Subject: Primary jaw crusher for our hire plants

We build crushing plants and hire them to granite quarries. We need a primary jaw crusher, complete with its drive and guards, to stand behind the feeder. We would take 24 a year.

The feeder pan is 1100 mm wide and brings blocks of up to 700 mm. With the closed gap at the outlet set to 150 mm, we need 300 t/h. The closed gap must be adjustable from 120 to 220 mm. Two men with hand tools should manage a change within an hour. The supply is 400 V, and we can spare 180 kW for the crusher.

Bucket teeth and drill steel do get into the feed. When one jams, we accept losing something cheap, but never the frame or the shaft. Wear parts in the chamber are changed on site with a 1.5 t hoist.

The machine works outdoors in dust, over a discharge belt, on two steel girders at 1700 mm centres. Fully equipped, it has a space 4.8 m long and 3.1 m wide. Plants move from quarry to quarry, and our crane lifts 50 t. Guards must keep hands out to ISO 13857, and the main bearings must take grease from outside the guards.

We aim to pay no more than 450,000 euros each. Our partner works will build it. They are a heavy plate and machining shop that buys in its castings. Their stress-relieving furnace is 4 m deep and 2.5 m wide, but its door is only 1.2 m high.

**Design reasoning**

**What the rock asks for**

Blocks of 700 mm need a mouth well over that, so I aim for about 950 mm from crest to root. The chamber is 1250 mm wide between its liners, which takes the 1100 mm pan with 75 mm to spare each side.

For the crushing force I assume a peak of 1.5 MPa over a die face of 1.23 x 2.0 m, or 3.7 MN. I place it at the middle of the lower die, where the gap is narrow. This assumption sets everything behind the jaw and needs measuring on the first machine.

**One toggle or two**

A double-toggle crusher hangs its jaw on a separate shaft. That adds a shaft, its bearings and a second toggle. The single-toggle layout comes out at 4340 mm long. Another toggle of the same 733 mm behind it would make 5073 mm, over the 4800 allowed, and the extra shaft works against the price. So the moving jaw hangs directly on the eccentric shaft, and one toggle plate guides its heel. The dies rub more this way, and I accept that wear.

The rock force acts 1875 mm below the eccentric, and the toggle's line passes it at 1350 mm. The toggle therefore carries 3.7 x 1875 / 1350 = 5.1 MN. Together the two forces leave about 3.9 MN on the shaft. Two spherical roller bearings, 400 x 650 x 200, carry the jaw, and two more of that size carry the shaft in the frame. Each sees about 1.95 MN at peak, against a dynamic rating of 4.65 MN. Held constantly, that allows only (4.65 / 1.95)^(10/3) = 18 million turns, about 1,400 hours, so the life at the real mean load must still be worked out.

**A frame that passes a 1.2 m door**

A frame welded in one piece would be 1450 mm across its thinnest direction and could not be relieved. Instead, two flat side plates of 60 mm S355 clamp a front and a rear frame of cast steel. Every piece that has to be relieved then lies under 1 m high in the furnace, and the sides are plain flame-cut plate, which suits the price.

Bolts in clearance holes would slip under this load, so round bosses on the castings, 250 mm in diameter, enter bores in the plates. There are three a side in front and two at the rear. Each rear boss takes 5.1 / 4 = 1.3 MN, or 87 MPa on the 59 mm it stands in the plate. Fifteen M64 bolts a side only clamp. The second plate must go over all five of its bosses at once, so a plate's bores are cut in one set-up, as are the bosses on each side of a casting. The play is at least 0.28 mm, but the position tolerance of 0.25 mm on both bosses and bores can use up 0.5 mm, so it must come down to 0.14 mm.

**Something cheap to lose**

A hydraulic relief would reset itself, but it brings a power pack and hoses into the dust, and it costs more. I let the toggle plate be the fuse. It is C45, 50 mm thick and 906 mm wide, with three slots that leave 606 mm of width. At 5.1 MN that is 170 MPa, about half of what makes normalised C45 yield. The seats, wedges and plates behind it are heat-treated 42CrMo4, so that the toggle should give first. Its hardened ends, of radius 60, roll dry in troughs of radius 80, at about 930 MPa contact pressure.

A spring and tension rod keep the toggle seated. The spring has 375 N/mm and is squeezed from 635 to 510 mm, which gives 47 kN.

**Changing the gap by hand**

Loose shims are the simple way, but 100 mm of packing in this pocket weighs about 125 kg. I use two opposed wedges behind the toggle seat instead. Each is 950 mm long, tapers from 168 to 24 mm and travels 330 mm. Together they move the seat by 2 x 330 x 144 / 950 = 100 mm, which moves the outlet by about 150 mm, from 100 to 250.

Each wedge has a Tr52x8 screw, so the full range takes 41 turns a side. The slope is too steep to hold itself when well greased. At a friction of 0.05, up to 265 kN pushes back along the screw, so a solid flange on the screw takes that thrust on a bronze washer.

**Dies that a 1.5 t hoist can lift**

A fixed die over the full height would weigh about 2.6 t. I split each jaw into two dies: the fixed ones weigh about 1.3 t each and the moving ones about 0.9 t. Upper and lower are the same piece turned round, so they can change places as the lower one wears. Wedges hold them, drawn in by M36 bolts, with disc springs under the nuts of the upper and centre rows.

The dies are sand-cast in manganese steel and quenched by the foundry. That steel is slow to machine, so holes and pockets are cast in, edges have 3 degrees of draft, and only the backs and their fits are milled. The fixed dies are crowned, to take 8 degrees off the angle at the outlet.

**Drive**

The next motor size, 200 kW, exceeds the supply, so I take 160 kW at 990 rpm. Ten SPC belts from a 355 mm pulley to a 1590 mm flywheel give 990 x 355 / 1590 = 221 rpm. The rims of the two grey-iron flywheels store about 450 kJ. The motor adds 43 kJ a turn, and a stroke that takes all of that at once slows the shaft by about 5%.

A motor outboard of the flywheel would add its 1400 mm to the width. It sits behind instead, on a tilting base bolted to the rear frame, so the belts keep their centre distance while the frame moves on its rubber pads.

**Making and assembling it**

The end frames and the pitman, which is the swinging jaw casting, are poured round foam patterns. At 24 a year this saves core boxes for their ribbed rooms. I allow 6 mm of stock on machined faces. The shaft is turned from forged 34CrNiMo6 and ground. Skid, feet and guards are cut and welded. Bearings, motor, belts, shackles, disc springs and standard fasteners are bought.

The skid comes first. Then both castings go between the side plates, followed by feet, bolts and fixed dies, and the frame is lowered onto its pads. Liners, wedges and toggle follow. The pitman is built up with its shaft and all four bearings, and the whole unit drops into the open saddles of the side plates. Tie rods, spring, motor, flywheels and belts come next, and the guard hoods and covers last.

The widths in the far bearing's stack scatter, the bearing's own by up to 0.4 mm, so a ready-made ring of 2.5 mm could leave that bearing loose. The ring that locates it is therefore cut from 4 mm plate. Before the bearing goes in, the housing's depth, the bearing and the cover's spigot are measured, and the ring is ground to what is left, at most 0.1 mm under.

**Check against the brief**

- Blocks of 700 mm, pan of 1100 mm: met, with a mouth of about 950 x 1250.
- 300 t/h at 150 mm: to be tested. A 33 mm stroke drops a slice 83 mm high and 167 mm thick; 1.25 x 0.083 x 0.167 m x 221 x 60 x 1.6 t/m³ gives about 370 t/h.
- Gap of 120 to 220 mm: met, 100 to 250.
- Change within an hour: to be tested. The return spring must be slackened first and reset afterwards.
- 180 kW at 400 V: met. The 160 kW motor draws about 170 kW at full load (√3 x 400 V x 290 A x 0.85).
- Tramp iron: to be tested, by loading a toggle plate until it fails. It yields at about 305 MPa x 606 x 50 mm = 9.2 MN, and shaft and frame have yet to be calculated for that.
- 1.5 t hoist: met, 1.3 t for the heaviest die.
- Girders at 1700 mm: met. The long beams stand at that spacing, held by twelve M24 bolts.
- Space: met, 4340 x 2780 mm, and under 4.5 m long with the motor swung right back.
- 50 t crane: met, 43.9 t equipped.
- ISO 13857: met for the flywheel itself, 122 mm behind the mesh with its 30 mm openings. Met at the shaft's end cap too, where 120 mm is wanted. A disc of 500 mm over the hub would leave the cap's smooth edge about 100 mm from the nearest opening, and fingers could reach it. So the disc is 580 mm across: the nearest opening lies 90 mm outside the cap's edge and 90 mm in front of it, or √(90² + 90²) = 127 mm away. The seams and the motor opening are to be tested with a probe. The jaw's back and the return spring have no guard in the model yet, and need one.
- Greasing: met, from one block on the side plate, with a hose to each main bearing.
- Dust: to be tested. Labyrinths that the old grease flushes should keep it out of the bearings.
- Furnace door: met, with the rear frame lying about 960 mm high. The 4115 mm skid would not fit, but has no machined fits to relieve.
- 450,000 euros: not costed; quotes for castings, bearings and plate work are needed before release. The single toggle, flat sides, hand-set wedges and plain fuse serve it.

Two weak spots remain. The dies' seats stand up to 25 degrees apart, and the crown adds up to 8 at the mouth, so a smooth block may slip there before it is gripped; the upper fixed die needs a flatter crown of its own, and can then no longer change places with the lower one. The frame sways on its rubber at an estimated 7.5 Hz, twice the running speed, so the pads raise the shaking by about a third instead of isolating it. The stroke's second harmonic, at 7.4 Hz, all but meets that frequency, so the pads need a different stiffness.

design.py (build123d, millimetres) builds the pieces and their assembly, and ends with product, the parts list, where each made piece names the folder of its shop programs. Its other words: bodies: what moves as one, the first standing still; joins: how the copies of a body hold; joints: a tree, each at 0 in the pose drawn; stops: copies that meet at the end of a range; loops: pins that close a linkage; couples: gears, screws, belts and cables; springs: their two ends; order: each copy with the way it comes from, and how far; show: about six seconds of the product at work; stands: false if it is held, hung or bolted down; mounted: what a wall, door or bench holds; slack: loose by nature, but captive; along: threaded on before the wire is fixed; bends: pressed aside as the other moves; seat: steadied by a rider; yearly: how many are made in a year; spec: the ratings, loads, sizes and flows of such a product; drives: what moves each axis; tools: tool points with their payload; harnesses: wires and cables with their ends, holds and runs, cut to length; tolerances: datums, sizes and fits that matter, by piece. Part 1 of 5:

FILE: design.py
"""Single-toggle primary jaw crusher, feed opening 1250 x 950, with a pinned and bolted frame on a skid."""

import math

from build123d import *

# The shaft lies along y at x = 0; the fixed jaw is toward +x, the drive on the +y side.

# Skid
SKID_REAR, SKID_FRONT = -1775, 2340
SKID_Y = 850  # middle of the long beams
BEAM, BEAM_WEB, BEAM_FLANGE = 300, 10, 15  # H-beam 300 x 300 with square roots
PLATE = 20  # stiffeners, stops, soles, gussets and brackets
STIFFENER_PITCH = 178
ANCHOR_X, ANCHOR_Y, ANCHOR_HOLE = (400, 1175, 1530), 90, 26  # from a long beam's middle: M24 bolts to the plant's steelwork
DRAIN_AT, DRAIN_D = (570, 35), 10  # in the near beam's web
STOP_WIDE, STOP_HIGH, STOP_LONG, STOP_CORNER = 250, 350, 372, 20

# Side plates
INSIDE, SIDE_T = 665, 60
OUTSIDE = INSIDE + SIDE_T
SIDE_REAR, SIDE_FRONT, SIDE_BOTTOM, SHAFT_Z = -1295, 2085, 360, 2460
SADDLE_D, SADDLE_LEAD, LAND_D, LAND_DEEP = 800, 15, 1040, 2
SADDLE_BOLT_R, SADDLE_BOLT_ANGLES = 463, (12, 43, 75, 105, 137, 168)  # below the horizontal
BOSS_D, BOSS_PLAY, BOSS_END = 250, 0.28, OUTSIDE - 1  # ISO 286 H7/c7
BOSS_POSITION = 0.25  # true position of the bosses and of their bores
FRAME_BOLT, FRAME_HOLE, FRAME_WASHER = 64, 66, 12
FRONT_BOSSES = [(1694, 2017), (1624, 1373), (1554, 729)]  # the lowest lies under the foot
POST_BOLTS = [(1713, 2262), (1654, 1696), (1589, 1090), (1540, 497)]
NUT_SLOT, WASHER_SLOT, SLOT_FLOOR, SLOT_R = (84, 97), (28, 144), 59, 13  # for their nuts, in the posts behind the die seat: along the bolt and across it
FLANGE_BOLTS = [(2003, z) for _, z in POST_BOLTS]
FOOT_ONLY_BOLTS = [(-1209, 491), (-846, 491)]
FOOT_PINS, FOOT_PIN_D = [(-1214, 767), (-847, 587), (1639, 494), (2010, 793)], 30
CHEEK_BOLTS = [(743, 2205), (1235, 2243), (827, 1668), (1221, 1696), (918, 1211), (1186, 1228), (1092, 665)]
CHUTE_BOLTS, CHUTE_SPACER = [(997, 2382), (1874, 2382)], 62
GUARD_X, GUARD_Z, GUARD_HOLES = 867, 1423, (136, 262)  # four-bolt patterns of the outriggers
APRON_HOLES = [(x, 498) for x in (247, 330, 590, 938)]
JACK_HOLE = (2007, 1306)
SEAT_OVAL, DIE_OVAL = (240, 690), (509, 1899)
SHACKLES = [(-786, 2406), (2150, 2395)]
TIE_RODS, TIE_LEAN = [(-611, 2312), (292, 1882)], (0, 30)
TIE_D, TIE_COLLAR, TIE_HOLE, TIE_END, TIE_THREAD, TIE_FLANGE_T = 80, 120, 130, 835, 100, 25
HORSESHOE_T, HORSESHOE_SCREWS = 25, [(-30, 111), (30, 111)]
GREASE_AT, GREASE_SLOPE, GREASE_PITCH, GREASE_SCREWS, GREASE_BLOCK = (-1040, 1720), 62, 31, 134, (150, 22, 28)

# Feet
FOOT_T, FOOT_LONG, SOLE_WIDE = 30, 780, 235
REAR_FOOT_X, FRONT_FOOT_X = -1335, 2133  # their outer ends
PAD, PAD_KEEPER = (730, 200, 10), (85, 20, 8)  # 70 Shore A: the frame sways at 7.5 Hz, twice the shaft's speed
SOLE_TOP = BEAM + PAD[2] + 2 * PLATE
GUSSETS = (17, 370, 756)  # from the outer end
BUFFER_Y, BUFFER_Z, BUFFER_HOLE, BRACKET_PITCH = 855, 460, 52, 125
BUFFER_D, BUFFER_T, BUFFER_FREE, BUFFER_WASHER_T = 186, 60, 68, 10
BRACKET_WIDE, BRACKET_T, BRACKET_TOP, SHELF_Z, SHELF_LONG = 180, 25, 280, 60, 175  # heights from the lower bolt

# Rear frame and setting gear: x runs down the pocket from the middle of the window, z across it
WINDOW_AT, POCKET_SLOPE, WINDOW = (-513, 1144), 30, (435, 145)
REAR_BOSSES = [(-180, 317), (-180, -317)]
REAR_BOLTS = [(-532, 398), (65, 398), (-631, 0), (-532, -398), (65, -398)]
FLANGE_T, NUT_PAD_D, PAD_HIGH, CAST_R = 70, 124, 6, 20  # bolting flanges of both end frames, over their machined pads
REAR_FACE, REAR_LIP, BOX_HALF = -695, 310, 190
REAR_LIP_T, REAR_RIB, REAR_RIB_Y, BAY_R = 90, 60, 290, 35
REAR_CORE_D, REAR_CORE_HOLES = 130, [(-440, y) for y in (-455, 0, 455)]
POCKET_BACK, POCKET_MOUTH, POCKET_HALF, POCKET_R, ROOM_FLOOR = -120, 200, 100, 8, -230
GUIDE_T, GUIDE_END, GUIDE_BEVEL, GUIDE_PAD_R = 40, 290, 10, 35
GUIDE_BOLTS = [(x, y) for x in (-40, 130) for y in (-450, 450)]
COVER, COVER_X, COVER_PITCH, COVER_HOLE = (172, 344, 30), 22, 200, 26
SPARE_HOLE_X, SPARE_BOLT_X, SPARE_SPACER = -82, -146, 30  # seats of the optional setting cylinders
WEDGE_LONG, WEDGE_THIN, WEDGE_THICK, WEDGE_HIGH, WEDGE_TRAVEL = 950, 24, 168, 119.6, 165
WEDGE_SLOPE = (WEDGE_THICK - WEDGE_THIN) / WEDGE_LONG
SPACER_X, SPACER_T = POCKET_BACK + WEDGE_THIN + WEDGE_THICK, 50
SEAT_PLATE_X, SEAT_PLATE_T, SEAT_PLATE_END = SPACER_X + SPACER_T, 65, INSIDE - 10
SCREW_D, SCREW_PITCH, SCREW_NECK, SCREW_OFF, SCREW_LONG, SCREW_ROOM = 52, 8, 36, 50, 530, (58, 515)  # Tr52x8, its axis from the wedge's flat
GREASE_GROOVE, FLAT_GROOVE, SLOPE_GROOVE, WEDGE_DUCT_Y, WEDGE_SLING_Y = (12, 2), 560, 340, -100, 110
SEAT_TRAVEL = 2 * WEDGE_TRAVEL * WEDGE_SLOPE
SPACER_RAMP_Y, POCKET_RAMP_Y, RAMP_HALF = 450, 435, 72  # room for the thick ends, which stand proud when both wedges are drawn out
NUT, NUT_IN, COLLAR_D, COLLAR_T, COLLAR_PIN, COLLAR_HOLE = (80, 120, 90), 95, 60, 18, 10, 11
END_PIN_LONG, END_PIN_Y = 55, WEDGE_LONG / 2 - NUT_IN - (NUT[1] + COLLAR_PIN) / 2 - WEDGE_TRAVEL  # the nut meets it at the narrowest setting
THRUST_T, THRUST_WASHER, SCREW_FLATS, SCREW_TOP = 25, (37, 88, 6), 30, SIDE_T - 2
BEARER, BEARER_NOTCH, BEARER_SCREWS, BEARER_FLOOR, BEARER_WELL, DRIFT_HOLE = (220, 124), (50, 20), [(75, -35), (75, 35)], 18, 62, 10.5
COLLAR_PIN_Z, COLLAR_TOP = BEARER_FLOOR + COLLAR_T / 2, BEARER_FLOOR + COLLAR_T
LOCK_RING, LOCK_GAP, LOCK_SCREWS, LOCK_HOLE, LOCK_THREAD = (46, 104, 12), 1, [(0, -41), (0, 41)], 11, 20
CAP_HOLE, CAP_WELL, CAP_GRIP = 17.5, 26, 20  # for socket cap screws M16
BEARER_HOLE, BEARER_SINK, BEARER_GRIP = 22, 33, 35  # for socket cap screws M20
FLAP_TOP, FLAP_KNEE, FLAP_BEND, FLAP_CORNER = -240, -322, 12, 50
FLAP_WIDE, FLAP_T, FLAP_DROP, FLAP_BOLTS = 280, 8, 385, [(-93, -275), (93, -275)]

# Jaws: x runs out of the die seat, z along it from the joint of the dies
FIXED_AT, FIXED_LEAN = (1525, 1325), 6
DIE_WIDE, DIE_END, DIE_GAP, TEETH, TOOTH_HIGH = 1230, 1010, 10, 10, 50
DIE_T, DIE_CROWN, CROWN_AT, CROWN_R = 135, 185, 250, 5400
DOVETAIL, DOVETAIL_DEEP, DOVETAIL_R, CLAMP_HALF, CLAMP_T = 20, 65, 2, 35, 62
CLAMP_Z = DIE_END + CLAMP_HALF
JAW_BOLT_Y, JAW_BOLT_SEAT, JAW_HOLE, JAW_HEAD, JAW_HEAD_R, JAW_THREAD = (-330, 0, 330), 40, 39, 55, 3, 100
TIGHTENER_UP, TIGHTENER_LONG, UPPER_WEDGE_T, UPPER_WEDGE_TOP, TIGHTENER_NOSE = 20, 150, 45, -4, 26
UPPER_BOLT_Z, JAW_SLOT = CLAMP_Z + TIGHTENER_UP + 16, JAW_HEAD + 1
FIXED_GRIP, TOE_GRIP, CENTRE_GRIP, UPPER_GRIP = 170, 270, 670, 830
JAW_BOLTS = {"Fixed jaw bolt": FIXED_GRIP + 110, "Toe bolt": TOE_GRIP + 70, "Centre jaw bolt": CENTRE_GRIP + 110, "Upper jaw bolt": UPPER_GRIP + 110}
DIE_SPRING_H, CUP_D, CUP_BORE, CUP_FLOOR, CUP_GAP = 45, 88, 73, 10, 5  # the gap under the cup's skirt shows the preload
DIE_KEY, KEY_GROOVE = (15, 60, 200), (18, 60.2)
DIE_POCKET, DIE_POCKET_Y, DIE_POCKET_Z, DRAFT = (130, 220, 25), (150, 335, 520), (240, 525, 810), 3
LEDGE, JAW_BOSS_D, SPOT_FACE_D = 45, 110, 112
SHELVES, SHELF_T, FRONT_WALL, RIB_Y = range(390, 2000, 400), 40, 80, 165
FRONT_FACE, FRONT_TOP, POST, LIP_HIGH, LIP_END = SIDE_FRONT - 10, 2500, (235, 175), 55, 940
CHEEK_T, CHEEK_WASHER_T, CHEEK_GRIP, CHEEK_POCKET = 40, 22, 15, (56, 80)
CHEEK_BOLT_D, CHEEK_BOLT_LONG, CHEEK_THREAD, CHEEK_HEAD = 30, 135, 60, (50, 15)

# Pitman: origin on the eccentric, x square to its die seat
THROW = 20  # stroke at the outlet: 31 at the narrowest setting, 40 at the widest
BARREL_R, BARREL_RISE, PITMAN_HALF, FACE_HALF, PITMAN_WALL, PITMAN_RIB = 430, 35, 455, 610, 55, 40
MOVING_SEAT, NOSE_X = (380, -1370), 430
HEEL, ROD_EYE, HEEL_ANGLE, HEEL_CORNER, NECK = (-245, -1775), (-235, -2010), 133, (-26, -75), (-350, -470)
DUST_WIDE, DUST_T, DUST_R, DUST_LEGS, DUST_UP, DUST_BOLT_Y, DUST_BAR = 880, 6, 45, (100, 60), 165, range(-375, 376, 250), (40, 8)
SHIELD_T, SHIELD_GRIP, SHIELD_Z, SHIELD_SCREWS = 45, 18, (-245, 135), [(y, z) for y in (-190, 190) for z in (-170, 60)]
SHIELD_SPOT_FACE = (40, 4)  # diameter and depth, DIN 974 for M24
LIFT_EYE_Y, CROWN_Z, PITMAN_BORE, PITMAN_LEAD = 345, BARREL_R + BARREL_RISE + 20, 664, (650.4, 4)
TIE_WINDOW, TIE_WINDOW_R, CORE_HOLES, CORE_HOLE_R, BEAD = [(100, -636), (145, -636)], 95, [(100, -1250), (140, -1920)], 90, (35, 20)

TOGGLE_LONG, TOGGLE_T, TOGGLE_WIDE, TOGGLE_X, TOGGLE_END_R = 733, 50, 906, 213, 60
TOGGLE_LINK = TOGGLE_LONG - 2 * TOGGLE_END_R
TOGGLE_SLOT, TOGGLE_SLOT_Y = (180, 100), (-260, 0, 260)
SEAT_BACK, SEAT_FLOOR, SEAT_FRONT, SEAT_HIGH, SEAT_R = 62, 25, 16, 80, 80
SEAT_HALF, SEAT_TONGUE = PITMAN_HALF - 0.2, (15, 36)
KEEPER_SCREWS, SEAT_KEEPER, SEAT_KEEPER_PITCH = [(-100, -30), (-100, 30)], (80, 110, 110), 60
SEAT_KEEPER_Y = PITMAN_HALF + SEAT_KEEPER[0] / 2
STOP_PINS = [(round(SEAT_PLATE_X + SEAT_PLATE_T + SEAT_TRAVEL + 10, 1), s * (SEAT_KEEPER_Y + SEAT_KEEPER[0] / 2 + 11)) for s in (-1, 1)]  # the keepers run between them
ROD_D, ROD_LONG, ROD_START, ROD_EYE_LONG, ROD_EYE_WIDE, ROD_FORK, PIN_D = 48, 1455, 60, 130, 70, 154, 40
ROD_THREADS, ROD_EYE_THREAD, CIRCLIP_GROOVE, PIN_PLAY, PIN_TIP = (130, 330), 80, (37.5, 1.85), 0.5, 10
ROD_EYE_R, EYE_BUSH = 45, (50, 60)
SPRING_SEAT, SPRING_LEAN = (350, -325), 11  # on the rear frame, so far forward that the spring comes free with a whole nut on the rod
SPRING_D, SPRING_WIRE, SPRING_COILS, SPRING_FITTED, SPRING_FREE = 250, 40, 7.5, 510, 635  # 375 N/mm, set to 47 kN after each change of the setting
HANGER_T, HANGER_SEAT, HANGER_RIB_Y, SPRING_GUIDE_T = 25, (330, 270), 150, 15
HANGER_BASE = (-60, -245, POCKET_MOUTH, 245)
HANGER_BOLTS = [(x, y) for x in (-20, 100) for y in (-205, 205)]

# Shaft line, sizes along y from the middle
BEARING_BORE, BEARING_D, BEARING_B, ROLLER_D, ROLLERS = 400, 650, 200, 60, 22  # 23180, ISO 15
BAFFLE_Y, PITMAN_BEARING_Y, FRAME_BEARING_Y, SHAFT_BODY_D = 225, 245, 560, 450
JOURNAL_D, SEAL_D, SLEEVE_END, SLEEVE_SHIM, LABYRINTH_LONG, LABYRINTH_GAP = 350, 460, 795, (351, 430, 5.8), 75, 4
BEARING_SPACER_Y = PITMAN_BEARING_Y + BEARING_B + LABYRINTH_LONG
ECCENTRIC_END = BEARING_SPACER_Y - 1  # short of the spacer, so that the locknut clamps the whole stack
LABYRINTH_Y, LABYRINTH_SEAT_D = SLEEVE_END + SLEEVE_SHIM[2], BEARING_BORE - 1
LOCKNUT_Y, LOCKNUT_D, LOCKNUT_T = 855, 340, 45  # Tr340x5
HOUSING_END, HOUSING_FLANGE, HOUSING_RIM, HOUSING_BACK, HOUSING_GROOVE, FLOAT = 790, 60, LAND_D / 2 - 8, 27, 13, 2.5
COVER_T, COVER_CIRCLE, COVER_SCREWS, COVER_GROOVE, COVER_PLAY = 35, 715, 12, 15, 0.3
TONGUES, LABYRINTH_R, LABYRINTH_WEB, PULLER_CIRCLE, WHEEL_PULLER = (250, 280), 305, 26, 435, 375
SLEEVE_START, SLEEVE_SLIT, SLEEVE_THREAD, SLEEVE_NECK = 8, 10, 420, (414, 196, 205)  # Tr420x5, for a withdrawal nut
OIL_DUCT_R, OIL_GROOVE, OIL_GROOVE_Z, OIL_GROOVE_OFF, OIL_HOLE = 190, (6, 1.5), 135, 2, 4
WHEEL_Y, WHEEL_D, WHEEL_WIDE, WHEEL_BORE, RIM_D, HUB_D, SPOKES = 905, 1600, 330, 300, 1280, 520, 6
ECCENTRIC_D, SHAFT_END_D, PITMAN_SEAT_D, HOUSING_SEAT_D = BEARING_BORE + 0.08, WHEEL_BORE - 0.08, BEARING_D - 0.04, BEARING_D + 0.1  # p6, f6, K7, F7
KEY, KEY_SUNK = (70, 36, 280), 22  # DIN 6885
CAP_T, CAP_PILOT, CAP_CIRCLE, CAP_THREAD, SHAFT_END = 40, 10, 180, 70, WHEEL_Y + WHEEL_WIDE - 12
WHEEL_KEYWAY, PULLEY_KEYWAY = (KEY[0], 164.4), (28, 56.4)  # width, and reach from the axis
HOUSING_PORTS, HOUSING_PORT_R = {"grease": (130, 100), "probe": (155, 75)}, SADDLE_D / 2 - 2  # angle, and place along the bearing
PITMAN_PORTS, PITMAN_PORT_R = {"grease": (115, 100), "probe": (132, 60)}, 468

BELTS, BELT_PITCH, BELT_DATUM, PULLEY_D, PULLEY_WIDE = 10, 25.5, 5, 355, 270  # SPC, ISO 4183: good for 235 kW at 135 degrees of wrap
MOTOR_AT, MOTOR_H, MOTOR_FEET, MOTOR_C = (-1590, 2270), 355, (610, 560), 254  # IEC 355M
MOTOR_SHAFT_D, MOTOR_SHAFT_LONG, MOTOR_D, MOTOR_LONG = 100, 210, 700, 1400
PULLEY_HUB, PULLEY_WASHER_T = MOTOR_SHAFT_LONG + 2, 15  # the washer clamps the hub on the shaft's shoulder
RAIL_Y, RAIL_T, RAIL_WIDE, RAIL_BOLTS = 480, 30, 240, (-275, -205, 205, 275)
PIVOT, TRUNNION, EYE = (-848, -221), (-755, 379), (-906, 379)  # on the rear frame
LUG_GAP, LUG_T, ARM_T, EYE_WIDE, EYE_LONG, TRUNNION_T = 110, 25, 30, 40, 275, 50
EYE_SHOULDER, EYE_THREAD, EYE_BEVEL, TRUNNION_HOLE = 42, 220, 1.5, 38
BASE_SWING = (-3.5, 5)  # degrees: forward to lay the belts on, back to take up their stretch
DECK_X, DECK_Y, DECK_TUBE, DECK_WALL, DECK_UNDER = 365, (-550, 760), 100, 8, -MOTOR_H - PLATE
ARM_Y, ARM_EYE_R, FORK_PLAY = RAIL_Y - (EYE_WIDE + ARM_T) / 2, 42, 1
EYE_GRIP = ARM_T + EYE_WIDE + FORK_PLAY + LUG_T
WEB_X, WEB_T, WEB_Z, WEB_SLOT = (DECK_X + DECK_TUBE) / 2, 12, (-810, -395), (540, 190, -595)
GUARD_R, GUARD_NOSE_R, GUARD_T, GUARD_BACK, GUARD_FACE, GUARD_HOLE, GUARD_SLOT = 870, 290, 3, 883, 1360, 420, 290
GUARD_WIDE, SEAM_FLANGE, SEAM_BOLTS, SOCKET_HOLE = GUARD_FACE - GUARD_BACK, (50, 400), [(30, -160), (30, 160)], 96
TAB_IN, MESH_PITCH, MESH_WIRE, GUARD_HUB_R = 24, 33, 3, 290  # squares of 30, at least 120 from the spokes and the end cap, ISO 13857
OUTRIGGER_T, GUARD_LUG_Y, GUARD_BOLT_R, GUARD_BOLT_Y = 10, (920, 1320), 1025, (960, 1280)
OUTRIGGER_ROOT, OUTRIGGER_FLANGE, GUARD_STAY, STAY_TUBE = (-110, 70), 80, (-850, 1950), (40, 10)
COVER_RIB, COVER_RIB_X, GUARD_EYE_Y, BELT_EYE_ANGLE = (1200, 50), (-620, 0), 1020, 114
BACK_RIB, BACK_RIBS = (580, 40), [(620, 340, 0), (925, 60, 90)]  # along the seam from the shaft, off the seam, and turn
SHROUD_Y, SHROUD_WIDE, SHROUD_SCREW_Y, SHROUD_SCREWS = 735, 142, 753, (45, 135)
SHROUD_GAP = 2  # degrees between the halves: the speed sensor's lead comes out here
STOP_BUTTON, STOP_BUTTON_SCREWS = (-1150, 1300), [(-20, -27), (20, 27)]

PORT, NIPPLE_THREAD, DUCT_D = ((24, 2), (10, 14)), (10, 8.5), 9  # diameters and depths of a grease port: spot face and M10x1
HOSE_D, CLIP_SIZES, CLIP_T = 8.6, {"Hose clip": 21, "Cord clip": 8, "Cable clip": 41, "Lead clip": 6, "Twin clip": 11}, 1.5
HOSE_CLIP, CORD_CLIP_Z, CABLE_CLIP_Y = (-820, 2000), (1050, 500), (440, 560)
HOSE_BAND_Y, HOSE_BRIDGE = (-520, -400, 150, 450), 7
TERMINAL_BOX, GLAND_UP, GLAND_BACK, GLAND_LONG = 320, 450, (355, 235), 50
PTC_GLAND_BACK, PTC_GLAND, PTC_CLIP_Y, PTC_ARM_CLIP, PTC_CLIP_Z = 165, (24, 25), 660, (-1300, 1640), 850
DECK_EARTH_Y, FRAME_EARTH, EARTH_LUG_T, LOCK_WASHER = 700, (-1000, 1720), 2, (10.5, 18, 0.9)

SENSOR_R, SENSOR_UP, SENSOR_LONG, SENSOR_NOSE, PROBE_HIGH, LEAD_D = LABYRINTH_R + 2, 14, 60, 13, 55, 5.7
HOLDER, HOLDER_SCREWS, PULSE_HOLE = (16, 60, 28), (-21, 21), (15, 12)
HOLDER_R = SENSOR_R + SENSOR_NOSE + HOLDER[0] / 2
SENSOR_BOX_AT, SENSOR_BOX, SENSOR_BOX_SCREWS, TRUNK_SOCKET = (-660, 2030), (127, 54, 32), [(-55, 20), (55, -20)], 20
SENSOR_PORTS = [(x, y) for x in (-33, 0, 33) for y in (-13, 13)]
LEAD_BAND_Y, LEAD_CLIP_X, TWIN_CLIP = (-460, -100, 500), -565, (-490, 2210)
TRUNK_CLIPS, LOW_TRUNK_CLIP = [(-745, 250), (-745, -100)], (-1262, 900)  # the upper two are counted along the rear frame

STOCK = 6  # on the machined faces of castings
EDGE_BREAK = 0.25  # ground by hand on the cut edges of pieces that are too long to tumble
SIDES = (-1, 1)
X, Y, Z = Vector(1, 0, 0), Vector(0, 1, 0), Vector(0, 0, 1)
CUT = Mode.SUBTRACT
STANDING = (Align.CENTER, Align.CENTER, Align.MIN)
# thread: pitch, across flats, bolt head, nut
METRIC = {4: (0.7, 7, 2.8, 3.2), 6: (1, 10, 4, 5.2), 8: (1.25, 13, 5.3, 6.8), 10: (1.5, 16, 6.4, 8.4), 12: (1.75, 18, 7.5, 10.8), 16: (2, 24, 10, 14.8),
          20: (2.5, 30, 12.5, 18), 24: (3, 36, 15, 21.5), 30: (3.5, 46, 18.7, 25.6), 36: (4, 55, 22.5, 31), 42: (4.5, 65, 26, 34),
          48: (5, 75, 30, 38), 56: (5.5, 85, 35, 45), 64: (6, 95, 40, 51), 80: (6, 115, 50, 64)}


def swung(point, angle, origin=(0, 0)):
    """A point (x, z) turned from x toward z, then counted from origin."""
    c, s = math.cos(math.radians(angle)), math.sin(math.radians(angle))
    return (origin[0] + point[0] * c - point[1] * s, origin[1] + point[0] * s + point[1] * c)


def heading(a, b):
    return math.degrees(math.atan2(b[1] - a[1], b[0] - a[0]))


def spot(point, y=0):
    return (point[0], y, point[1])


def frame(point, angle=0):
    """Axes at a point (x, z), turned from x toward z."""
    return Pos(spot(point)) * Rot(0, -angle, 0)


def facing(point, way):
    """The place of a round part whose z points that way."""
    way = Vector(way)
    return Plane(point, x_dir=Z.cross(way) if way.Y else Y, z_dir=way).location


def on_rear(point):
    return swung(point, -POCKET_SLOPE, WINDOW_AT)


def on_fixed(x, z):
    return swung((-x, z), -FIXED_LEAN, FIXED_AT)


def on_moving(x, z):
    return (MOVING_SEAT[0] + x, MOVING_SEAT[1] + z)


def on_heel(x, z):
    return swung((x, z), HEEL_ANGLE, HEEL)


def flare(x):
    """Half the width of a die wedge at x from the seat."""
    return CLAMP_HALF + x * math.tan(math.radians(DOVETAIL))


# The linkage as drawn: eccentric at rest, wedges at mid travel, closed side setting 173 from crest to root
SHAFT_AT, ECCENTRIC = (0, SHAFT_Z), (0, SHAFT_Z - THROW)
TOGGLE_REAR, HEEL_PIVOT = on_rear((TOGGLE_X - SEAT_FLOOR + TOGGLE_END_R, 0)), on_heel(TOGGLE_END_R - SEAT_FLOOR, 0)
REACH, SPAN = math.hypot(*HEEL_PIVOT), math.dist(ECCENTRIC, TOGGLE_REAR)
PITMAN_LEAN = heading(ECCENTRIC, TOGGLE_REAR) - heading((0, 0), HEEL_PIVOT) + math.degrees(math.acos((REACH**2 + SPAN**2 - TOGGLE_LINK**2) / (2 * REACH * SPAN)))
TOGGLE_FRONT, ROD_PIN = swung(HEEL_PIVOT, PITMAN_LEAN, ECCENTRIC), swung(ROD_EYE, PITMAN_LEAN, ECCENTRIC)
SPRING_AT = math.dist(ROD_PIN, on_rear(SPRING_SEAT))
BACK_ANGLE = heading(on_heel(*HEEL_CORNER), NECK)
DUST_AT, DUST_BEND = swung((DUST_UP, 0), BACK_ANGLE, on_heel(*HEEL_CORNER)), round(180 + BACK_ANGLE - HEEL_ANGLE)
PULLEY_AT = (MOTOR_AT[0], MOTOR_AT[1] - SHAFT_Z)  # from the shaft
BELT_SPAN, BELT_TILT = math.hypot(*PULLEY_AT), heading(PULLEY_AT, (0, 0))
OUTRIGGER_ANGLES = [heading(SHAFT_AT, (k * GUARD_X, GUARD_Z)) for k in SIDES]


# Sketches and features


def outline(*corners, r=0):
    """A closed sketch through corners (x, y) or (x, y, radius); r rounds those that name no radius."""
    with BuildSketch(mode=Mode.PRIVATE) as flat:
        Polygon(*[corner[:2] for corner in corners], align=None)
        for corner in corners:
            if radius := corner[2] if len(corner) > 2 else r:
                fillet(flat.vertices().sort_by_distance((*corner[:2], 0))[0], radius)
    return flat.sketch


def oblong(x0, y0, x1, y1, r=0):
    return outline((x0, y0), (x1, y0), (x1, y1), (x0, y1), r=r)


def wrapped(*circles):
    """The sketch that a band makes round circles (x, y, radius), listed anticlockwise; radius 0 is a corner."""
    pairs = list(zip(circles, circles[1:] + circles[:1]))
    normals = [heading(a, b) - math.degrees(math.acos((a[2] - b[2]) / math.dist(a[:2], b[:2]))) for a, b in pairs]
    with BuildSketch(mode=Mode.PRIVATE) as flat:
        with BuildLine():
            for (a, b), start, end in zip(pairs, normals, normals[1:] + normals[:1]):
                Line(swung((a[2], 0), start, a), swung((b[2], 0), start, b))
                if b[2]:
                    CenterArc(b[:2], b[2], start, (end - start) % 360)
        make_face()
    return flat.sketch


def across(sketch, y0, y1, mode=Mode.ADD):
    """Extrudes a side view from y0 to y1."""
    extrude(Plane.XZ.offset(-y0) * sketch, amount=y1 - y0, dir=Y, mode=mode)


def lengthwise(sketch, x0, x1, mode=Mode.ADD):
    """Extrudes an end view from x0 to x1."""
    extrude(Plane.YZ.offset(x0) * sketch, amount=x1 - x0, dir=X, mode=mode)


def turned(*corners, mode=Mode.ADD):
    """Revolves a half section of (radius, z) about z."""
    revolve(Plane.XZ * outline(*corners), Axis.Z, mode=mode)


def boss(points, way, d, length, mode=Mode.ADD):
    with Locations(*[facing(point, way) for point in points]):
        Cylinder(d / 2, length, align=STANDING, mode=mode)


def drill(points, way, d, depth):
    boss(points, way, d, depth, CUT)


def tap(points, way, d, depth):
    """A blind thread, with its core drilled three pitches deeper."""
    drill(points, way, d, depth)
    drill(points, way, d - METRIC[d][0], depth + 3 * METRIC[d][0])


def grease_port(points, way, depth):
    """A spot face, a thread M10x1 and the duct behind it."""
    for d, deep in (*PORT, (DUCT_D, depth)):
        drill(points, way, d, deep)


def cast_room(sketch, y0, y1, r=CAST_R):
    """Hollows a casting from y0 to y1, with fillets along both side walls."""
    with BuildPart(mode=Mode.PRIVATE) as room:
        across(sketch, y0, y1)
        fillet(room.faces().filter_by(Plane.XZ).edges(), r)
    add(room.part, mode=CUT)


def break_edges(plate, way, round_holes=False):
    """Breaks the cut edges of both faces that are square to way."""
    levels = plate.faces().group_by(Axis((0, 0, 0), way))
    wires = [wire for face in levels[0] + levels[-1] for wire in [face.outer_wire(), *[opening for opening in face.inner_wires() if round_holes or len(opening.edges()) > 1]]]
    chamfer([edge for wire in wires for edge in wire.edges()], EDGE_BREAK)


def deburred(machined, *ways):
    """The piece with every edge broken on its outermost faces toward ways."""
    with BuildPart() as piece:
        add(machined)
        chamfer([edge for way in ways for edge in piece.faces().filter_by(GeomType.PLANE).group_by(Axis((0, 0, 0), way))[-1].edges()], EDGE_BREAK)
    return piece.part


def both_sides(half):
    """Closes half an outline (x, z) by its mirror image in z."""
    return [*half, *[(x, -z, *r) for x, z, *r in reversed(half)]]


def ring(count, circle, z, start=0):
    return [(*swung((circle / 2, 0), start + k * 360 / count), z) for k in range(count)]


def grid(wide, high, middle=(0, 0)):
    return [(middle[0] + i * wide / 2, middle[1] + k * high / 2) for i in SIDES for k in SIDES]


# Skid and stops


def beam_section():
    half, web, under = BEAM / 2, BEAM_WEB / 2, BEAM - BEAM_FLANGE
    side = [(half, 0), (half, BEAM_FLANGE), (web, BEAM_FLANGE), (web, under), (half, under), (half, BEAM)]
    return outline(*side, *[(-y, z) for y, z in reversed(side)])


def make_long_beam():
    half = (SKID_FRONT - SKID_REAR) / 2
    with BuildPart() as beam:
        lengthwise(beam_section(), -half, half)
        chamfer(beam.edges().filter_by(Axis.X).filter_by(lambda edge: abs(edge.center().Y) > BEAM_WEB), EDGE_BREAK)
        break_edges(beam, X)
        drill([(DRAIN_AT[0] - SKID_REAR - half, -BEAM_WEB / 2, DRAIN_AT[1])], Y, DRAIN_D, BEAM_WEB)
        drill([(k * x, ANCHOR_Y, 0) for x in ANCHOR_X for k in SIDES], Z, ANCHOR_HOLE, BEAM_FLANGE)  # in the inner flange
    return beam.part


def make_cross_beam():
    with BuildPart() as beam:
        lengthwise(beam_section(), BEAM_WEB / 2 - SKID_Y, SKID_Y - BEAM_WEB / 2)
        with Locations(*[(s * SKID_Y, 0, z) for s in SIDES for z in (0, BEAM)]):  # coped round the long beams' flanges
            Box(BEAM, BEAM, 2 * BEAM_FLANGE + 2, mode=CUT)
    return beam.part


def make_stiffener(lug=False):
    wide, high = (BEAM - BEAM_WEB) / 2 - 2, BEAM - 2 * BEAM_FLANGE - 1
    with BuildPart() as plate:
        lengthwise(outline((15, 0), (wide, 0), (wide, high), (15, high), (0, high - 15), (0, 15)), -PLATE / 2, PLATE / 2)
        if lug:  # lashing eye
            eye = [(-PLATE / 2, wide + 15, high - 66)]
            boss(eye, X, 128, PLATE)
            drill(eye, X, 56, PLATE)
    return plate.part


def make_lashing_lug():
    return make_stiffener(lug=True)


def make_stop_cheek():
    with BuildPart() as cheek:
        across(outline((-PLATE, 0), (-PLATE, STOP_HIGH), (-87, STOP_HIGH), (-142, 290, STOP_CORNER), (-142, 165, 55), (-262, 165, STOP_CORNER),
                       (-STOP_LONG, 55, STOP_CORNER), (-STOP_LONG, 0)), -PLATE / 2, PLATE / 2)
        drill([(-162, -PLATE / 2, 100)], Y, 24, PLATE)
        break_edges(cheek, Y, round_holes=True)
    return cheek.part


def make_stop_face():
    with BuildPart() as face:
        lengthwise(oblong(-STOP_WIDE / 2, 0, STOP_WIDE / 2, STOP_HIGH), -PLATE, 0)
        drill([(0, 0, BUFFER_Z - BEAM)], -X, BUFFER_HOLE, PLATE)
        lengthwise(oblong(-35, 245, 35, STOP_HIGH - 20, 30), -PLATE, 0, CUT)  # for a crane hook
        break_edges(face, X)
    return face.part


def make_stop_cap():
    with BuildPart() as cap:
        across(oblong(-87, 0, -8, 12), PLATE / 2 - STOP_WIDE / 2, STOP_WIDE / 2 - PLATE / 2)
    return cap.part


def make_stop_tail():
    with BuildPart() as tail:
        Box(PLATE, STOP_WIDE - 2 * PLATE, 75, align=STANDING)
    return tail.part


# Feet


def make_pad():
    with BuildPart() as pad:
        Box(*PAD, align=STANDING)
    return pad.part


def make_pad_keeper():
    """Welded to the beam round a corner of a pad."""
    leg, wide, thick = PAD_KEEPER
    with BuildPart() as keeper:
        extrude(outline((0, 0), (0, wide - leg), (wide, wide - leg), (wide, wide, 10), (wide - leg, wide), (wide - leg, 0)), amount=thick, dir=Z)
    return keeper.part


def make_sole():
    with BuildPart() as sole:
        Box(FOOT_LONG, SOLE_WIDE, PLATE, align=STANDING)
        break_edges(sole, Z)
    return sole.part


def make_sole_packing():
    with BuildPart() as packing:  # stands on the pad, clear of its keepers
        Box(*PAD[:2], PLATE, align=STANDING)
    return packing.part


def foot_plate(shape, end, bolts, pins):
    with BuildPart() as plate:
        across(shape, -FOOT_T / 2, FOOT_T / 2)
        break_edges(plate, Y)
        for points, d in ((bolts, FRAME_HOLE), (pins, FOOT_PIN_D)):
            drill([(x - end, -FOOT_T / 2, z - SOLE_TOP) for x, z in points], Y, d, FOOT_T)
    return plate.part


def make_rear_foot_plate():
    shape = outline((0, 0), (FOOT_LONG, 0), (FOOT_LONG, 484, 6), (629, 484, 10), (464, 715, 10), (464, 783, 6), (0, 783, 6))
    return foot_plate(shape, REAR_FOOT_X, FOOT_ONLY_BOLTS + [on_rear(p) for p in REAR_BOLTS[3:]], FOOT_PINS[:2])


def make_front_foot_plate():
    shape = outline((0, 0), (0, 811, 6), (-617, 811, 6), (-FOOT_LONG, 354), (-FOOT_LONG, 0))
    return foot_plate(shape, FRONT_FOOT_X, POST_BOLTS[2:] + FLANGE_BOLTS[2:], FOOT_PINS[2:])


def gusset(high, top, sling_hole):
    with BuildPart() as plate:
        lengthwise(outline((0, 0), (200, 0), (200, 100), (top, high, 25), (0, high)), -PLATE / 2, PLATE / 2)
        drill([(-PLATE / 2, BUFFER_Y - OUTSIDE - FOOT_T, BUFFER_Z - SOLE_TOP + z) for z in (0, BRACKET_PITCH)], X, BUFFER_HOLE, PLATE)
        if sling_hole:
            drill([(-PLATE / 2, 38, high - 55)], X, 32, PLATE)
        break_edges(plate, X, round_holes=True)
    return plate.part


def make_tall_gusset():
    return gusset(642, 85, True)


def make_short_gusset():
    return gusset(342, 140, False)


def make_bracket_back():
    with BuildPart() as back:
        lengthwise(oblong(-BRACKET_WIDE / 2, -70, BRACKET_WIDE / 2, BRACKET_TOP), 0, BRACKET_T)
        break_edges(back, X)
        drill([(0, 0, 0), (0, 0, BRACKET_PITCH)], X, 24, BRACKET_T)  # M24
    return back.part


def make_bracket_shelf():
    with BuildPart() as shelf:
        across(oblong(0, 0, SHELF_LONG, PLATE), -BRACKET_WIDE / 2, BRACKET_WIDE / 2)
    return shelf.part


def make_bracket_rib():
    high = BRACKET_TOP - SHELF_Z - PLATE
    with BuildPart() as rib:
        across(outline((0, 0), (SHELF_LONG - 5, 0), (SHELF_LONG - 5, 8), (10, high), (0, high)), -PLATE / 2, PLATE / 2)
    return rib.part


def make_ring(bore, outside, thick):
    """Washers and plain tubes."""
    with BuildPart() as washer:
        Cylinder(outside / 2, thick, align=STANDING)
        Hole(bore / 2)
    return washer.part


def spacer(bore, outside, long):
    with BuildPart() as sleeve:
        Cylinder(outside / 2, long, align=STANDING)
        Hole(bore / 2)
        chamfer(sleeve.edges().filter_by(GeomType.CIRCLE), 1)
    return sleeve.part


def make_buffer():
    """As moulded; its bolt squeezes it, so that it never comes slack."""
    low, high = [(BUFFER_T + k * BUFFER_FREE) / 2 for k in SIDES]
    with BuildPart() as buffer:
        turned((23, low), (BUFFER_D / 2, low, 12), (BUFFER_D / 2, high, 12), (23, high), (22, BUFFER_T / 2))
        with Locations(*[facing(p, k * Z) for p in ring(10, 116, BUFFER_T / 2) for k in SIDES]):  # cored, so that it cures through
            Cone(12, 13, BUFFER_FREE / 2, align=STANDING, mode=CUT)
    return buffer.part


def make_buffer_washer():
    return make_ring(45, BUFFER_D, BUFFER_WASHER_T)


def make_bracket_washer():
    bore, spigot, rim = 12.5, BUFFER_HOLE / 2 - 0.25, 47.5
    with BuildPart() as washer:  # its spigot fills the gusset's hole, so that the bracket can't slip under the jack
        turned((bore, 1 - PLATE), (spigot - 1, 1 - PLATE), (spigot, 2 - PLATE), (spigot, 0), (rim, 0), (rim, BUFFER_WASHER_T - 1), (rim - 1, BUFFER_WASHER_T), (bore, BUFFER_WASHER_T))
    return washer.part


# Side plates and what is screwed to them


def side_outline():
    with BuildSketch(mode=Mode.PRIVATE) as flat:
        add(outline((SIDE_REAR, SIDE_BOTTOM), (SIDE_FRONT, SIDE_BOTTOM), (SIDE_FRONT, 2215, 60), (2208, 2365, 60), (2208, SHAFT_Z, 58),
                    (-838, SHAFT_Z, 52), (-838, 2385, 52), (-775, 2260, 80), (SIDE_REAR, 1282, 60)))
        with Locations(SEAT_OVAL):
            SlotOverall(270, 152, mode=CUT)
        with Locations(DIE_OVAL):
            SlotOverall(204, 122, rotation=90, mode=CUT)
        with Locations(WINDOW_AT):
            SlotOverall(*WINDOW, rotation=-POCKET_SLOPE, mode=CUT)
    return flat.sketch


def saddle_lips():
    """What is rounded off the two corners of the saddle, to lead the housing in."""
    with BuildSketch(mode=Mode.PRIVATE) as land:
        add(oblong(-LAND_D / 2, SHAFT_Z - LAND_D / 2, LAND_D / 2, SHAFT_Z))
        with Locations(SHAFT_AT):
            Circle(SADDLE_D / 2, mode=CUT)
        sharp = land.sketch
        fillet(land.vertices().group_by(Axis.Y)[-1].sort_by(Axis.X)[1:3], SADDLE_LEAD)
    return (sharp - land.sketch).faces()


def small_threads(s):
    """Places, way, size and depth: for grease block and hose clip, or for the electrics and the guard's stay"""
    if s < 0:
        return [([spot(swung((k * GREASE_SCREWS / 2, 0), GREASE_SLOPE, GREASE_AT), -SIDE_T) for k in SIDES], Y, 6, 14), ([spot(HOSE_CLIP)], -Y, 6, 14)]
    return [([(STOP_BUTTON[0] - x, SIDE_T, STOP_BUTTON[1] + z) for x, z in STOP_BUTTON_SCREWS], -Y, 4, 11),
            ([(SIDE_REAR, SIDE_T / 2, z) for z in (*CORD_CLIP_Z, PTC_CLIP_Z)], X, 6, 14),
            ([(LEAD_CLIP_X, SIDE_T / 2, SHAFT_Z)], -Z, 6, 14),
            ([spot(p) for p in (TWIN_CLIP, LOW_TRUNK_CLIP, *map(on_rear, TRUNK_CLIPS))], Y, 6, 14),
            ([spot(swung(p, 0, SENSOR_BOX_AT)) for p in SENSOR_BOX_SCREWS], Y, 4, 11),
            ([spot(FRAME_EARTH, SIDE_T)], -Y, 10, 20),
            ([spot(GUARD_STAY, SIDE_T)], -Y, 16, 42)]


def side_plate(s):
    """The inner face lies on y = 0, the outer one toward s."""
    face, inward = s * SIDE_T, -s * Y
    frame_bolts = POST_BOLTS + FLANGE_BOLTS + FOOT_ONLY_BOLTS + [on_rear(p) for p in REAR_BOLTS]
    holes = [
        (FRONT_BOSSES + [on_rear(p) for p in REAR_BOSSES], BOSS_D),
        (frame_bolts, FRAME_HOLE),
        ([(0, SHAFT_Z)], SADDLE_D),
        ([swung((SADDLE_BOLT_R, 0), -a, (0, SHAFT_Z)) for a in SADDLE_BOLT_ANGLES], 45),
        (TIE_RODS, TIE_HOLE),
        (SHACKLES, 54),
        (CHEEK_BOLTS, 33),
        (FOOT_PINS, FOOT_PIN_D),
        (CHUTE_BOLTS, 48),  # these and all that follow are tapped
        ([JACK_HOLE], 30),
        ([on_rear((x, k * COVER_PITCH / 2)) for x in (COVER_X, SPARE_HOLE_X, SPARE_BOLT_X) for k in SIDES], 24),
        ([swung(p, -lean, rod) for rod, lean in zip(TIE_RODS, TIE_LEAN) for p in HORSESHOE_SCREWS], 20),
        (APRON_HOLES + [p for k in SIDES for p in grid(*GUARD_HOLES, (k * GUARD_X, GUARD_Z))], 20),
    ]
    with BuildPart() as plate:
        across(side_outline(), 0, face)
        for points, d in holes:
            drill([spot(p, face) for p in points], inward, d, SIDE_T)
        for lip in saddle_lips():
            across(lip, 0, face, CUT)
        drill([(0, face, SHAFT_Z)], inward, LAND_D, LAND_DEEP)  # machined land for the housing's flange
        for threads in small_threads(s):
            tap(*threads)
    return plate.part


def make_near_side_plate():
    return deburred(side_plate(-1), Y, -Y)


def make_far_side_plate():
    return deburred(side_plate(1), Y, -Y)


def make_tie_rod():
    collar, r = INSIDE - HORSESHOE_T, TIE_D / 2
    half = [(r, collar - 60), (TIE_COLLAR / 2, collar - 40), (TIE_COLLAR / 2, collar), (r, collar), (r, TIE_END - 5), (r - 5, TIE_END), (0, TIE_END)]
    with BuildPart() as rod:  # M80 at both ends
        turned(*[(x, -z) for x, z in reversed(half)], *half)
        for s in SIDES:
            tap([(0, 0, s * TIE_END)], -s * Z, 16, 30)
    return rod.part


def make_tie_flange():
    bore, spigot = TIE_D / 2 + 0.1, TIE_HOLE / 2 - 0.1
    with BuildPart() as flange:
        turned((bore, -50), (spigot - 2, -50), (spigot, -48), (spigot, 0), (97, 0), (97, TIE_FLANGE_T - 2), (95, TIE_FLANGE_T), (bore + 2, TIE_FLANGE_T), (bore, TIE_FLANGE_T - 2))
        drill(ring(3, 160, 0, 60), Z, 16, TIE_FLANGE_T)  # M16, for jacking it out
    return flange.part


def make_horseshoe():
    with BuildPart() as spacer:
        across(oblong(-85, -85, 85, 140, 12), -HORSESHOE_T / 2, HORSESHOE_T / 2)
        across(wrapped((0, -100, 42), (0, 0, 42)), -HORSESHOE_T, HORSESHOE_T, CUT)
        drill([spot(p, -HORSESHOE_T / 2) for p in HORSESHOE_SCREWS], Y, 22, HORSESHOE_T)
    return spacer.part


def make_chute_spacer():
    return spacer(50, 95, CHUTE_SPACER)


def make_spare_spacer():
    return spacer(25, 40, SPARE_SPACER)


def make_window_cover():
    """Lies on the screw bearer, and so shares the side thrust of the wedge with the bearer's screws."""
    with BuildPart() as cover:
        with BuildSketch():
            RectangleRounded(*COVER[:2], 15)
            with GridLocations(0, COVER_PITCH, 1, 2):
                Circle(COVER_HOLE / 2, mode=CUT)
        extrude(amount=COVER[2])
        break_edges(cover, Z)
    return cover.part


def grease_ways():
    """Places, way and drills (diameter, depth) of the four ports for the nipples, and of the four for the hoses."""
    row, half, high = [(k - 1.5) * GREASE_PITCH for k in range(4)], GREASE_BLOCK[1] / 2, GREASE_BLOCK[2]
    return ([(x, 0, high) for x in row], -Z, [(DUCT_D, 10), (6, 20)]), ([(x, half, half) for x in row], -Y, [(DUCT_D, 10)])


def make_grease_block():
    with BuildPart() as block:
        Box(*GREASE_BLOCK, align=STANDING)
        for points, way, drills in grease_ways():
            drill(points, way, *NIPPLE_THREAD)
            for d, deep in drills:
                drill(points, way, d, deep)
                with Locations(*[facing(Vector(p) + deep * way, way) for p in points]):
                    Cone(d / 2, 0, 0.3 * d, align=STANDING, mode=CUT)
        drill([(k * GREASE_SCREWS / 2, 0, 0) for k in SIDES], Z, 6.6, GREASE_BLOCK[2])
    return block.part


# Front frame, dies and liners


def jaw_bolt_lines(upper, centre):
    """Height on the die seat, angle and grip of the upper, centre and lower jaw bolts."""
    return [(UPPER_BOLT_Z, 180 + DOVETAIL, upper), (0, 180, centre), (-CLAMP_Z, 180, TOE_GRIP)]


def die_seat_edge(stock=0, tip=50):
    """The seat of the dies, from the ledge under the lower wedge up to the slope over the tightening wedges."""
    ledge, top = stock - CLAMP_Z - LEDGE, CLAMP_Z + TIGHTENER_UP - stock
    return [(30, ledge), (stock, ledge), (stock, top + flare(stock)), (tip, top + flare(tip))]


def jaw_bolt_ends(on_jaw, upper, centre):
    """For each row of jaw bolts: the seats of its nuts, the way to its heads, and its grip."""
    for z, angle, grip in jaw_bolt_lines(upper, centre):
        head, end = on_jaw(JAW_BOLT_SEAT, z), on_jaw(*swung((grip, 0), angle, (JAW_BOLT_SEAT, z)))
        yield [Vector(spot(end, y)) for y in JAW_BOLT_Y], (Vector(spot(head)) - Vector(spot(end))).normalized(), grip


def die_keys(stock=0):
    """Corners (y, z, radius) of the two keys that centre the dies."""
    y, z, r = DIE_KEY[1] / 2 + stock, DIE_KEY[2] / 2 + stock, 20 + stock
    return [[(-y, middle - z, r), (y, middle - z, r), (y, middle + z, r), (-y, middle + z, r)] for middle in (-DIE_END / 2, DIE_END / 2)]


def die_seat_bosses(on_jaw, upper, centre, stock):
    """The keys and the bosses of the jaw bolts, as cast."""
    middle = Vector(spot(on_jaw(0, 0)))
    seat = Plane(middle, x_dir=Y, z_dir=Vector(spot(on_jaw(1, 0))) - middle)
    for key in die_keys(stock):
        extrude(seat.offset(-5) * outline(*key), amount=5 + DIE_KEY[0] + stock)
    for ends, way, _ in jaw_bolt_ends(on_jaw, upper, centre):
        boss([end - stock * way for end in ends], way, JAW_BOSS_D, 90 + stock)


def jaw_bolt_holes(on_jaw, upper, centre):
    for ends, way, grip in jaw_bolt_ends(on_jaw, upper, centre):
        drill(ends, -way, SPOT_FACE_D, 60)
        drill(ends, way, JAW_HOLE, grip)


def behind_seat(depth, z):
    return (FIXED_AT[0] + depth + (z - FIXED_AT[1]) * math.tan(math.radians(FIXED_LEAN)), z)


def front_rooms(high):
    """The three rooms over a shelf; the posts at the sides carry the bosses."""
    mouth, rib, post, flange = 800, RIB_Y + SHELF_T / 2, INSIDE - POST[1], INSIDE - FLANGE_T + PAD_HIGH
    outer = [(mouth, rib, 0), (FRONT_WALL, rib, 35), (FRONT_WALL, post, 35), (POST[0], post, 35), (POST[0], flange, 35), (mouth, flange, 0)]
    with BuildPart(mode=Mode.PRIVATE) as rooms:
        for plan in (both_sides([(mouth, SHELF_T - rib, 0), (FRONT_WALL, SHELF_T - rib, 35)]), outer, [(x, -y, r) for x, y, r in outer]):
            extrude(Rot(0, FIXED_LEAN, 0) * outline(*plan), amount=2 * high, both=True)
        Box(4 * mouth, 2 * INSIDE, high, align=STANDING, mode=Mode.INTERSECT)
        fillet(rooms.faces().filter_by(Plane.XY).edges().filter_by_position(Axis.X, 0, mouth - 1), CAST_R)
    return rooms.part


def nut_pads(points, stock):
    with Locations(*[facing(spot(p, s * (INSIDE - FLANGE_T - stock)), s * Y) for p in points for s in SIDES]):
        Cylinder(NUT_PAD_D / 2, 2 * PAD_HIGH + stock, align=STANDING)

def front_casting(stock=0):
    """Ribbed and open to the front, with stock on the faces that are machined"""
    side, sole = INSIDE + stock, SHELVES[0] - SHELF_T / 2
    with BuildPart(mode=Mode.PRIVATE) as casting:
        across(outline(*[on_fixed(*p) for p in die_seat_edge(stock)], (1600, FRONT_TOP, 15), (1760, FRONT_TOP, 200), (1930, 2420, 100), (FRONT_FACE, 2400, 15),
                       (FRONT_FACE, sole, 10), (*behind_seat(218, sole), 30), (*on_fixed(-218, -1110), 15),
                       (*on_fixed(-110, -1170), 30), (*on_fixed(30, -1170), 30)), -side, side)
        for s in SIDES:
            lengthwise(oblong(s * (INSIDE - 150), SHAFT_Z, s * OUTSIDE, FRONT_TOP + 50, 25), FIXED_AT[0], FRONT_FACE, CUT)
            across(outline(*[on_fixed(x, k * LIP_END) for x, k in ((-5, -1), (LIP_HIGH, -1), (LIP_HIGH, 1), (-5, 1))]), s * (INSIDE - CHEEK_T - stock), s * side)  # lip behind the cheek plates
            for (_, high), (_, low) in zip(POST_BOLTS, POST_BOLTS[1:]):  # sunk panels leave the joint to bear round the bolts
                across(outline(behind_seat(POST[0] + 15, low + 95), (1950, low + 95), (1950, high - 95), behind_seat(POST[0] + 15, high - 95), r=35), s * (INSIDE - PAD_HIGH), s * side, CUT)
            locating_bosses(FRONT_BOSSES, s, stock)
        drill([(1960, -RIB_Y - SHELF_T, 2150)], Y, 90, 2 * (RIB_Y + SHELF_T))  # sling holes
        for shelves, high in ((SHELVES[:-1], SHELVES.step - SHELF_T), (SHELVES[-1:], 345)):
            rooms = front_rooms(high)
            with Locations(*[spot(behind_seat(0, z + SHELF_T / 2)) for z in shelves]):
                add(rooms, mode=CUT)
        nut_pads(FLANGE_BOLTS, stock)
        die_seat_bosses(on_fixed, FIXED_GRIP, FIXED_GRIP, stock)
    return casting.part


def nut_pocket(s):
    """Corners (y, z, radius) of a pocket in the die seat, about its bolt: the flanks keep the nut from turning, and the die covers it."""
    half = [(0, WASHER_SLOT[1], SLOT_R), (*WASHER_SLOT, SLOT_R), (WASHER_SLOT[0], NUT_SLOT[1], 0), (*NUT_SLOT, SLOT_R)]
    return both_sides([(s * (INSIDE - FLANGE_T - along), s * wide / 2, r) for along, wide, r in half])


def make_front_frame():
    with BuildPart() as front:
        add(front_casting())
        for s in SIDES:
            for bolt in POST_BOLTS:
                floor = Plane(frame(bolt, -FIXED_LEAN) * Plane.YZ.offset(SLOT_FLOOR).location)
                extrude(floor * outline(*nut_pocket(s)), amount=POST[0], dir=-floor.z_dir, mode=CUT)
            drill([spot(p, s * INSIDE) for p in POST_BOLTS + FLANGE_BOLTS], -s * Y, FRAME_HOLE, FLANGE_T)
        jaw_bolt_holes(on_fixed, FIXED_GRIP, FIXED_GRIP)
    return front.part


def locating_bosses(points, s, stock=0):
    """They end flush with the side plate, with a lead-in."""
    r, lead = (BOSS_D - BOSS_PLAY) / 2 + stock, 3 + 2 * stock
    shoulder = BOSS_END + stock - lead
    boss([spot(p, s * INSIDE) for p in points], s * Y, 2 * r, shoulder - INSIDE)
    with Locations(*[facing(spot(p, s * shoulder), s * Y) for p in points]):
        Cone(r, r - lead, lead, align=STANDING)


def die_section(crest, crest_at_edge):
    """The corrugation across a die, closed behind its back."""
    pitch, points = DIE_WIDE / TEETH, []
    first, second = (crest, crest - TOOTH_HIGH) if crest_at_edge else (crest - TOOTH_HIGH, crest)
    for k in range(TEETH):
        y = k * pitch - DIE_WIDE / 2
        points += [(first, y + 11, 14), (second, y + pitch / 2 - 11, 14), (second, y + pitch / 2 + 11, 14), (first, y + pitch - 11, 14)]
    return outline((-60, INSIDE), (-60, -INSIDE), (first, -INSIDE), *points, (first, INSIDE))


def dovetails(stock=0):
    """The rooms (x, z) that the wedges take at the two ends of a die."""
    inner = [(-20, -40), (-20, flare(-20) - stock), (DOVETAIL_DEEP, flare(DOVETAIL_DEEP) - stock), (DOVETAIL_DEEP, -40)]
    return inner, [(x, CLAMP_Z - z) for x, z in inner]


def die_back(root, stock):
    """Drafted edges, dovetailed ends with a lip over the centre wedge, pockets, and holes in two roots for the lifting hooks."""
    half, parting = DIE_WIDE / 2, Plane.YZ.offset(DOVETAIL_DEEP)
    with BuildPart(mode=Mode.PRIVATE) as slab:
        extrude(parting * oblong(-half, DIE_GAP, half, CLAMP_Z - flare(DOVETAIL_DEEP)), amount=DIE_CROWN, taper=DRAFT)
        extrude(-(parting * oblong(-half, DIE_GAP, half, CLAMP_Z)).face(), amount=DOVETAIL_DEEP + stock, taper=DRAFT)
        for room in dovetails(stock):
            across(outline(*room), -INSIDE, INSIDE, CUT)
        fillet(slab.edges().sort_by_distance((DOVETAIL_DEEP, 0, flare(DOVETAIL_DEEP) - stock))[0], DOVETAIL_R + stock)
    add(slab.part, mode=Mode.INTERSECT)
    with BuildPart(mode=Mode.PRIVATE) as pocket:
        with BuildSketch(Plane.YZ.offset(-10)):
            RectangleRounded(*DIE_POCKET[:2], 35)
        extrude(amount=DIE_POCKET[2] + 10, taper=2 * DRAFT)
        fillet(pocket.faces().sort_by(Axis.X)[-1].edges(), 10)
    with Locations(*[(0, s * y, z) for s in SIDES for y in DIE_POCKET_Y for z in DIE_POCKET_Z]):
        add(pocket.part, mode=CUT)
    with Locations(*[facing((DOVETAIL_DEEP, s * root * DIE_WIDE / TEETH, z), k * X) for s in SIDES for z in DIE_POCKET_Z[::2] for k in SIDES]):
        Cone(18, 24, DIE_CROWN, align=STANDING, mode=CUT)
    if not stock:
        lengthwise(oblong(-KEY_GROOVE[1] / 2, 0, KEY_GROOVE[1] / 2, CLAMP_Z), 0, KEY_GROOVE[0], CUT)


def make_fixed_die(stock=0):
    """Crowned along its length, so that the outlet stays nearly parallel"""
    crown = Axis((DIE_CROWN - CROWN_R, 0, CROWN_AT), -Y)
    with BuildPart() as die:
        revolve((Pos(0, 0, CROWN_AT) * die_section(DIE_CROWN, True)).rotate(crown, -4), crown, 14)
        die_back(2.5, stock)
    return die.part


def make_moving_die(stock=0):
    """Straight; its crests face the roots of the fixed die"""
    with BuildPart() as die:
        extrude(die_section(DIE_T, False), amount=CLAMP_Z, dir=Z)
        die_back(4, stock)
    return die.part


def die_wedge(section, half=FACE_HALF, bolts=JAW_BOLT_Y, bolt_z=0, angle=0):
    with BuildPart() as wedge:
        across(section, -half, half)
        with Locations(*[facing((JAW_BOLT_SEAT, y, bolt_z), spot(swung((1, 0), angle))) for y in bolts]):
            Cylinder(JAW_HOLE / 2, 4 * CLAMP_T, mode=CUT)
            Box(JAW_SLOT, 4 * CLAMP_T, CLAMP_T, align=STANDING, mode=CUT)  # the slot keeps the square head from turning
    return wedge.part
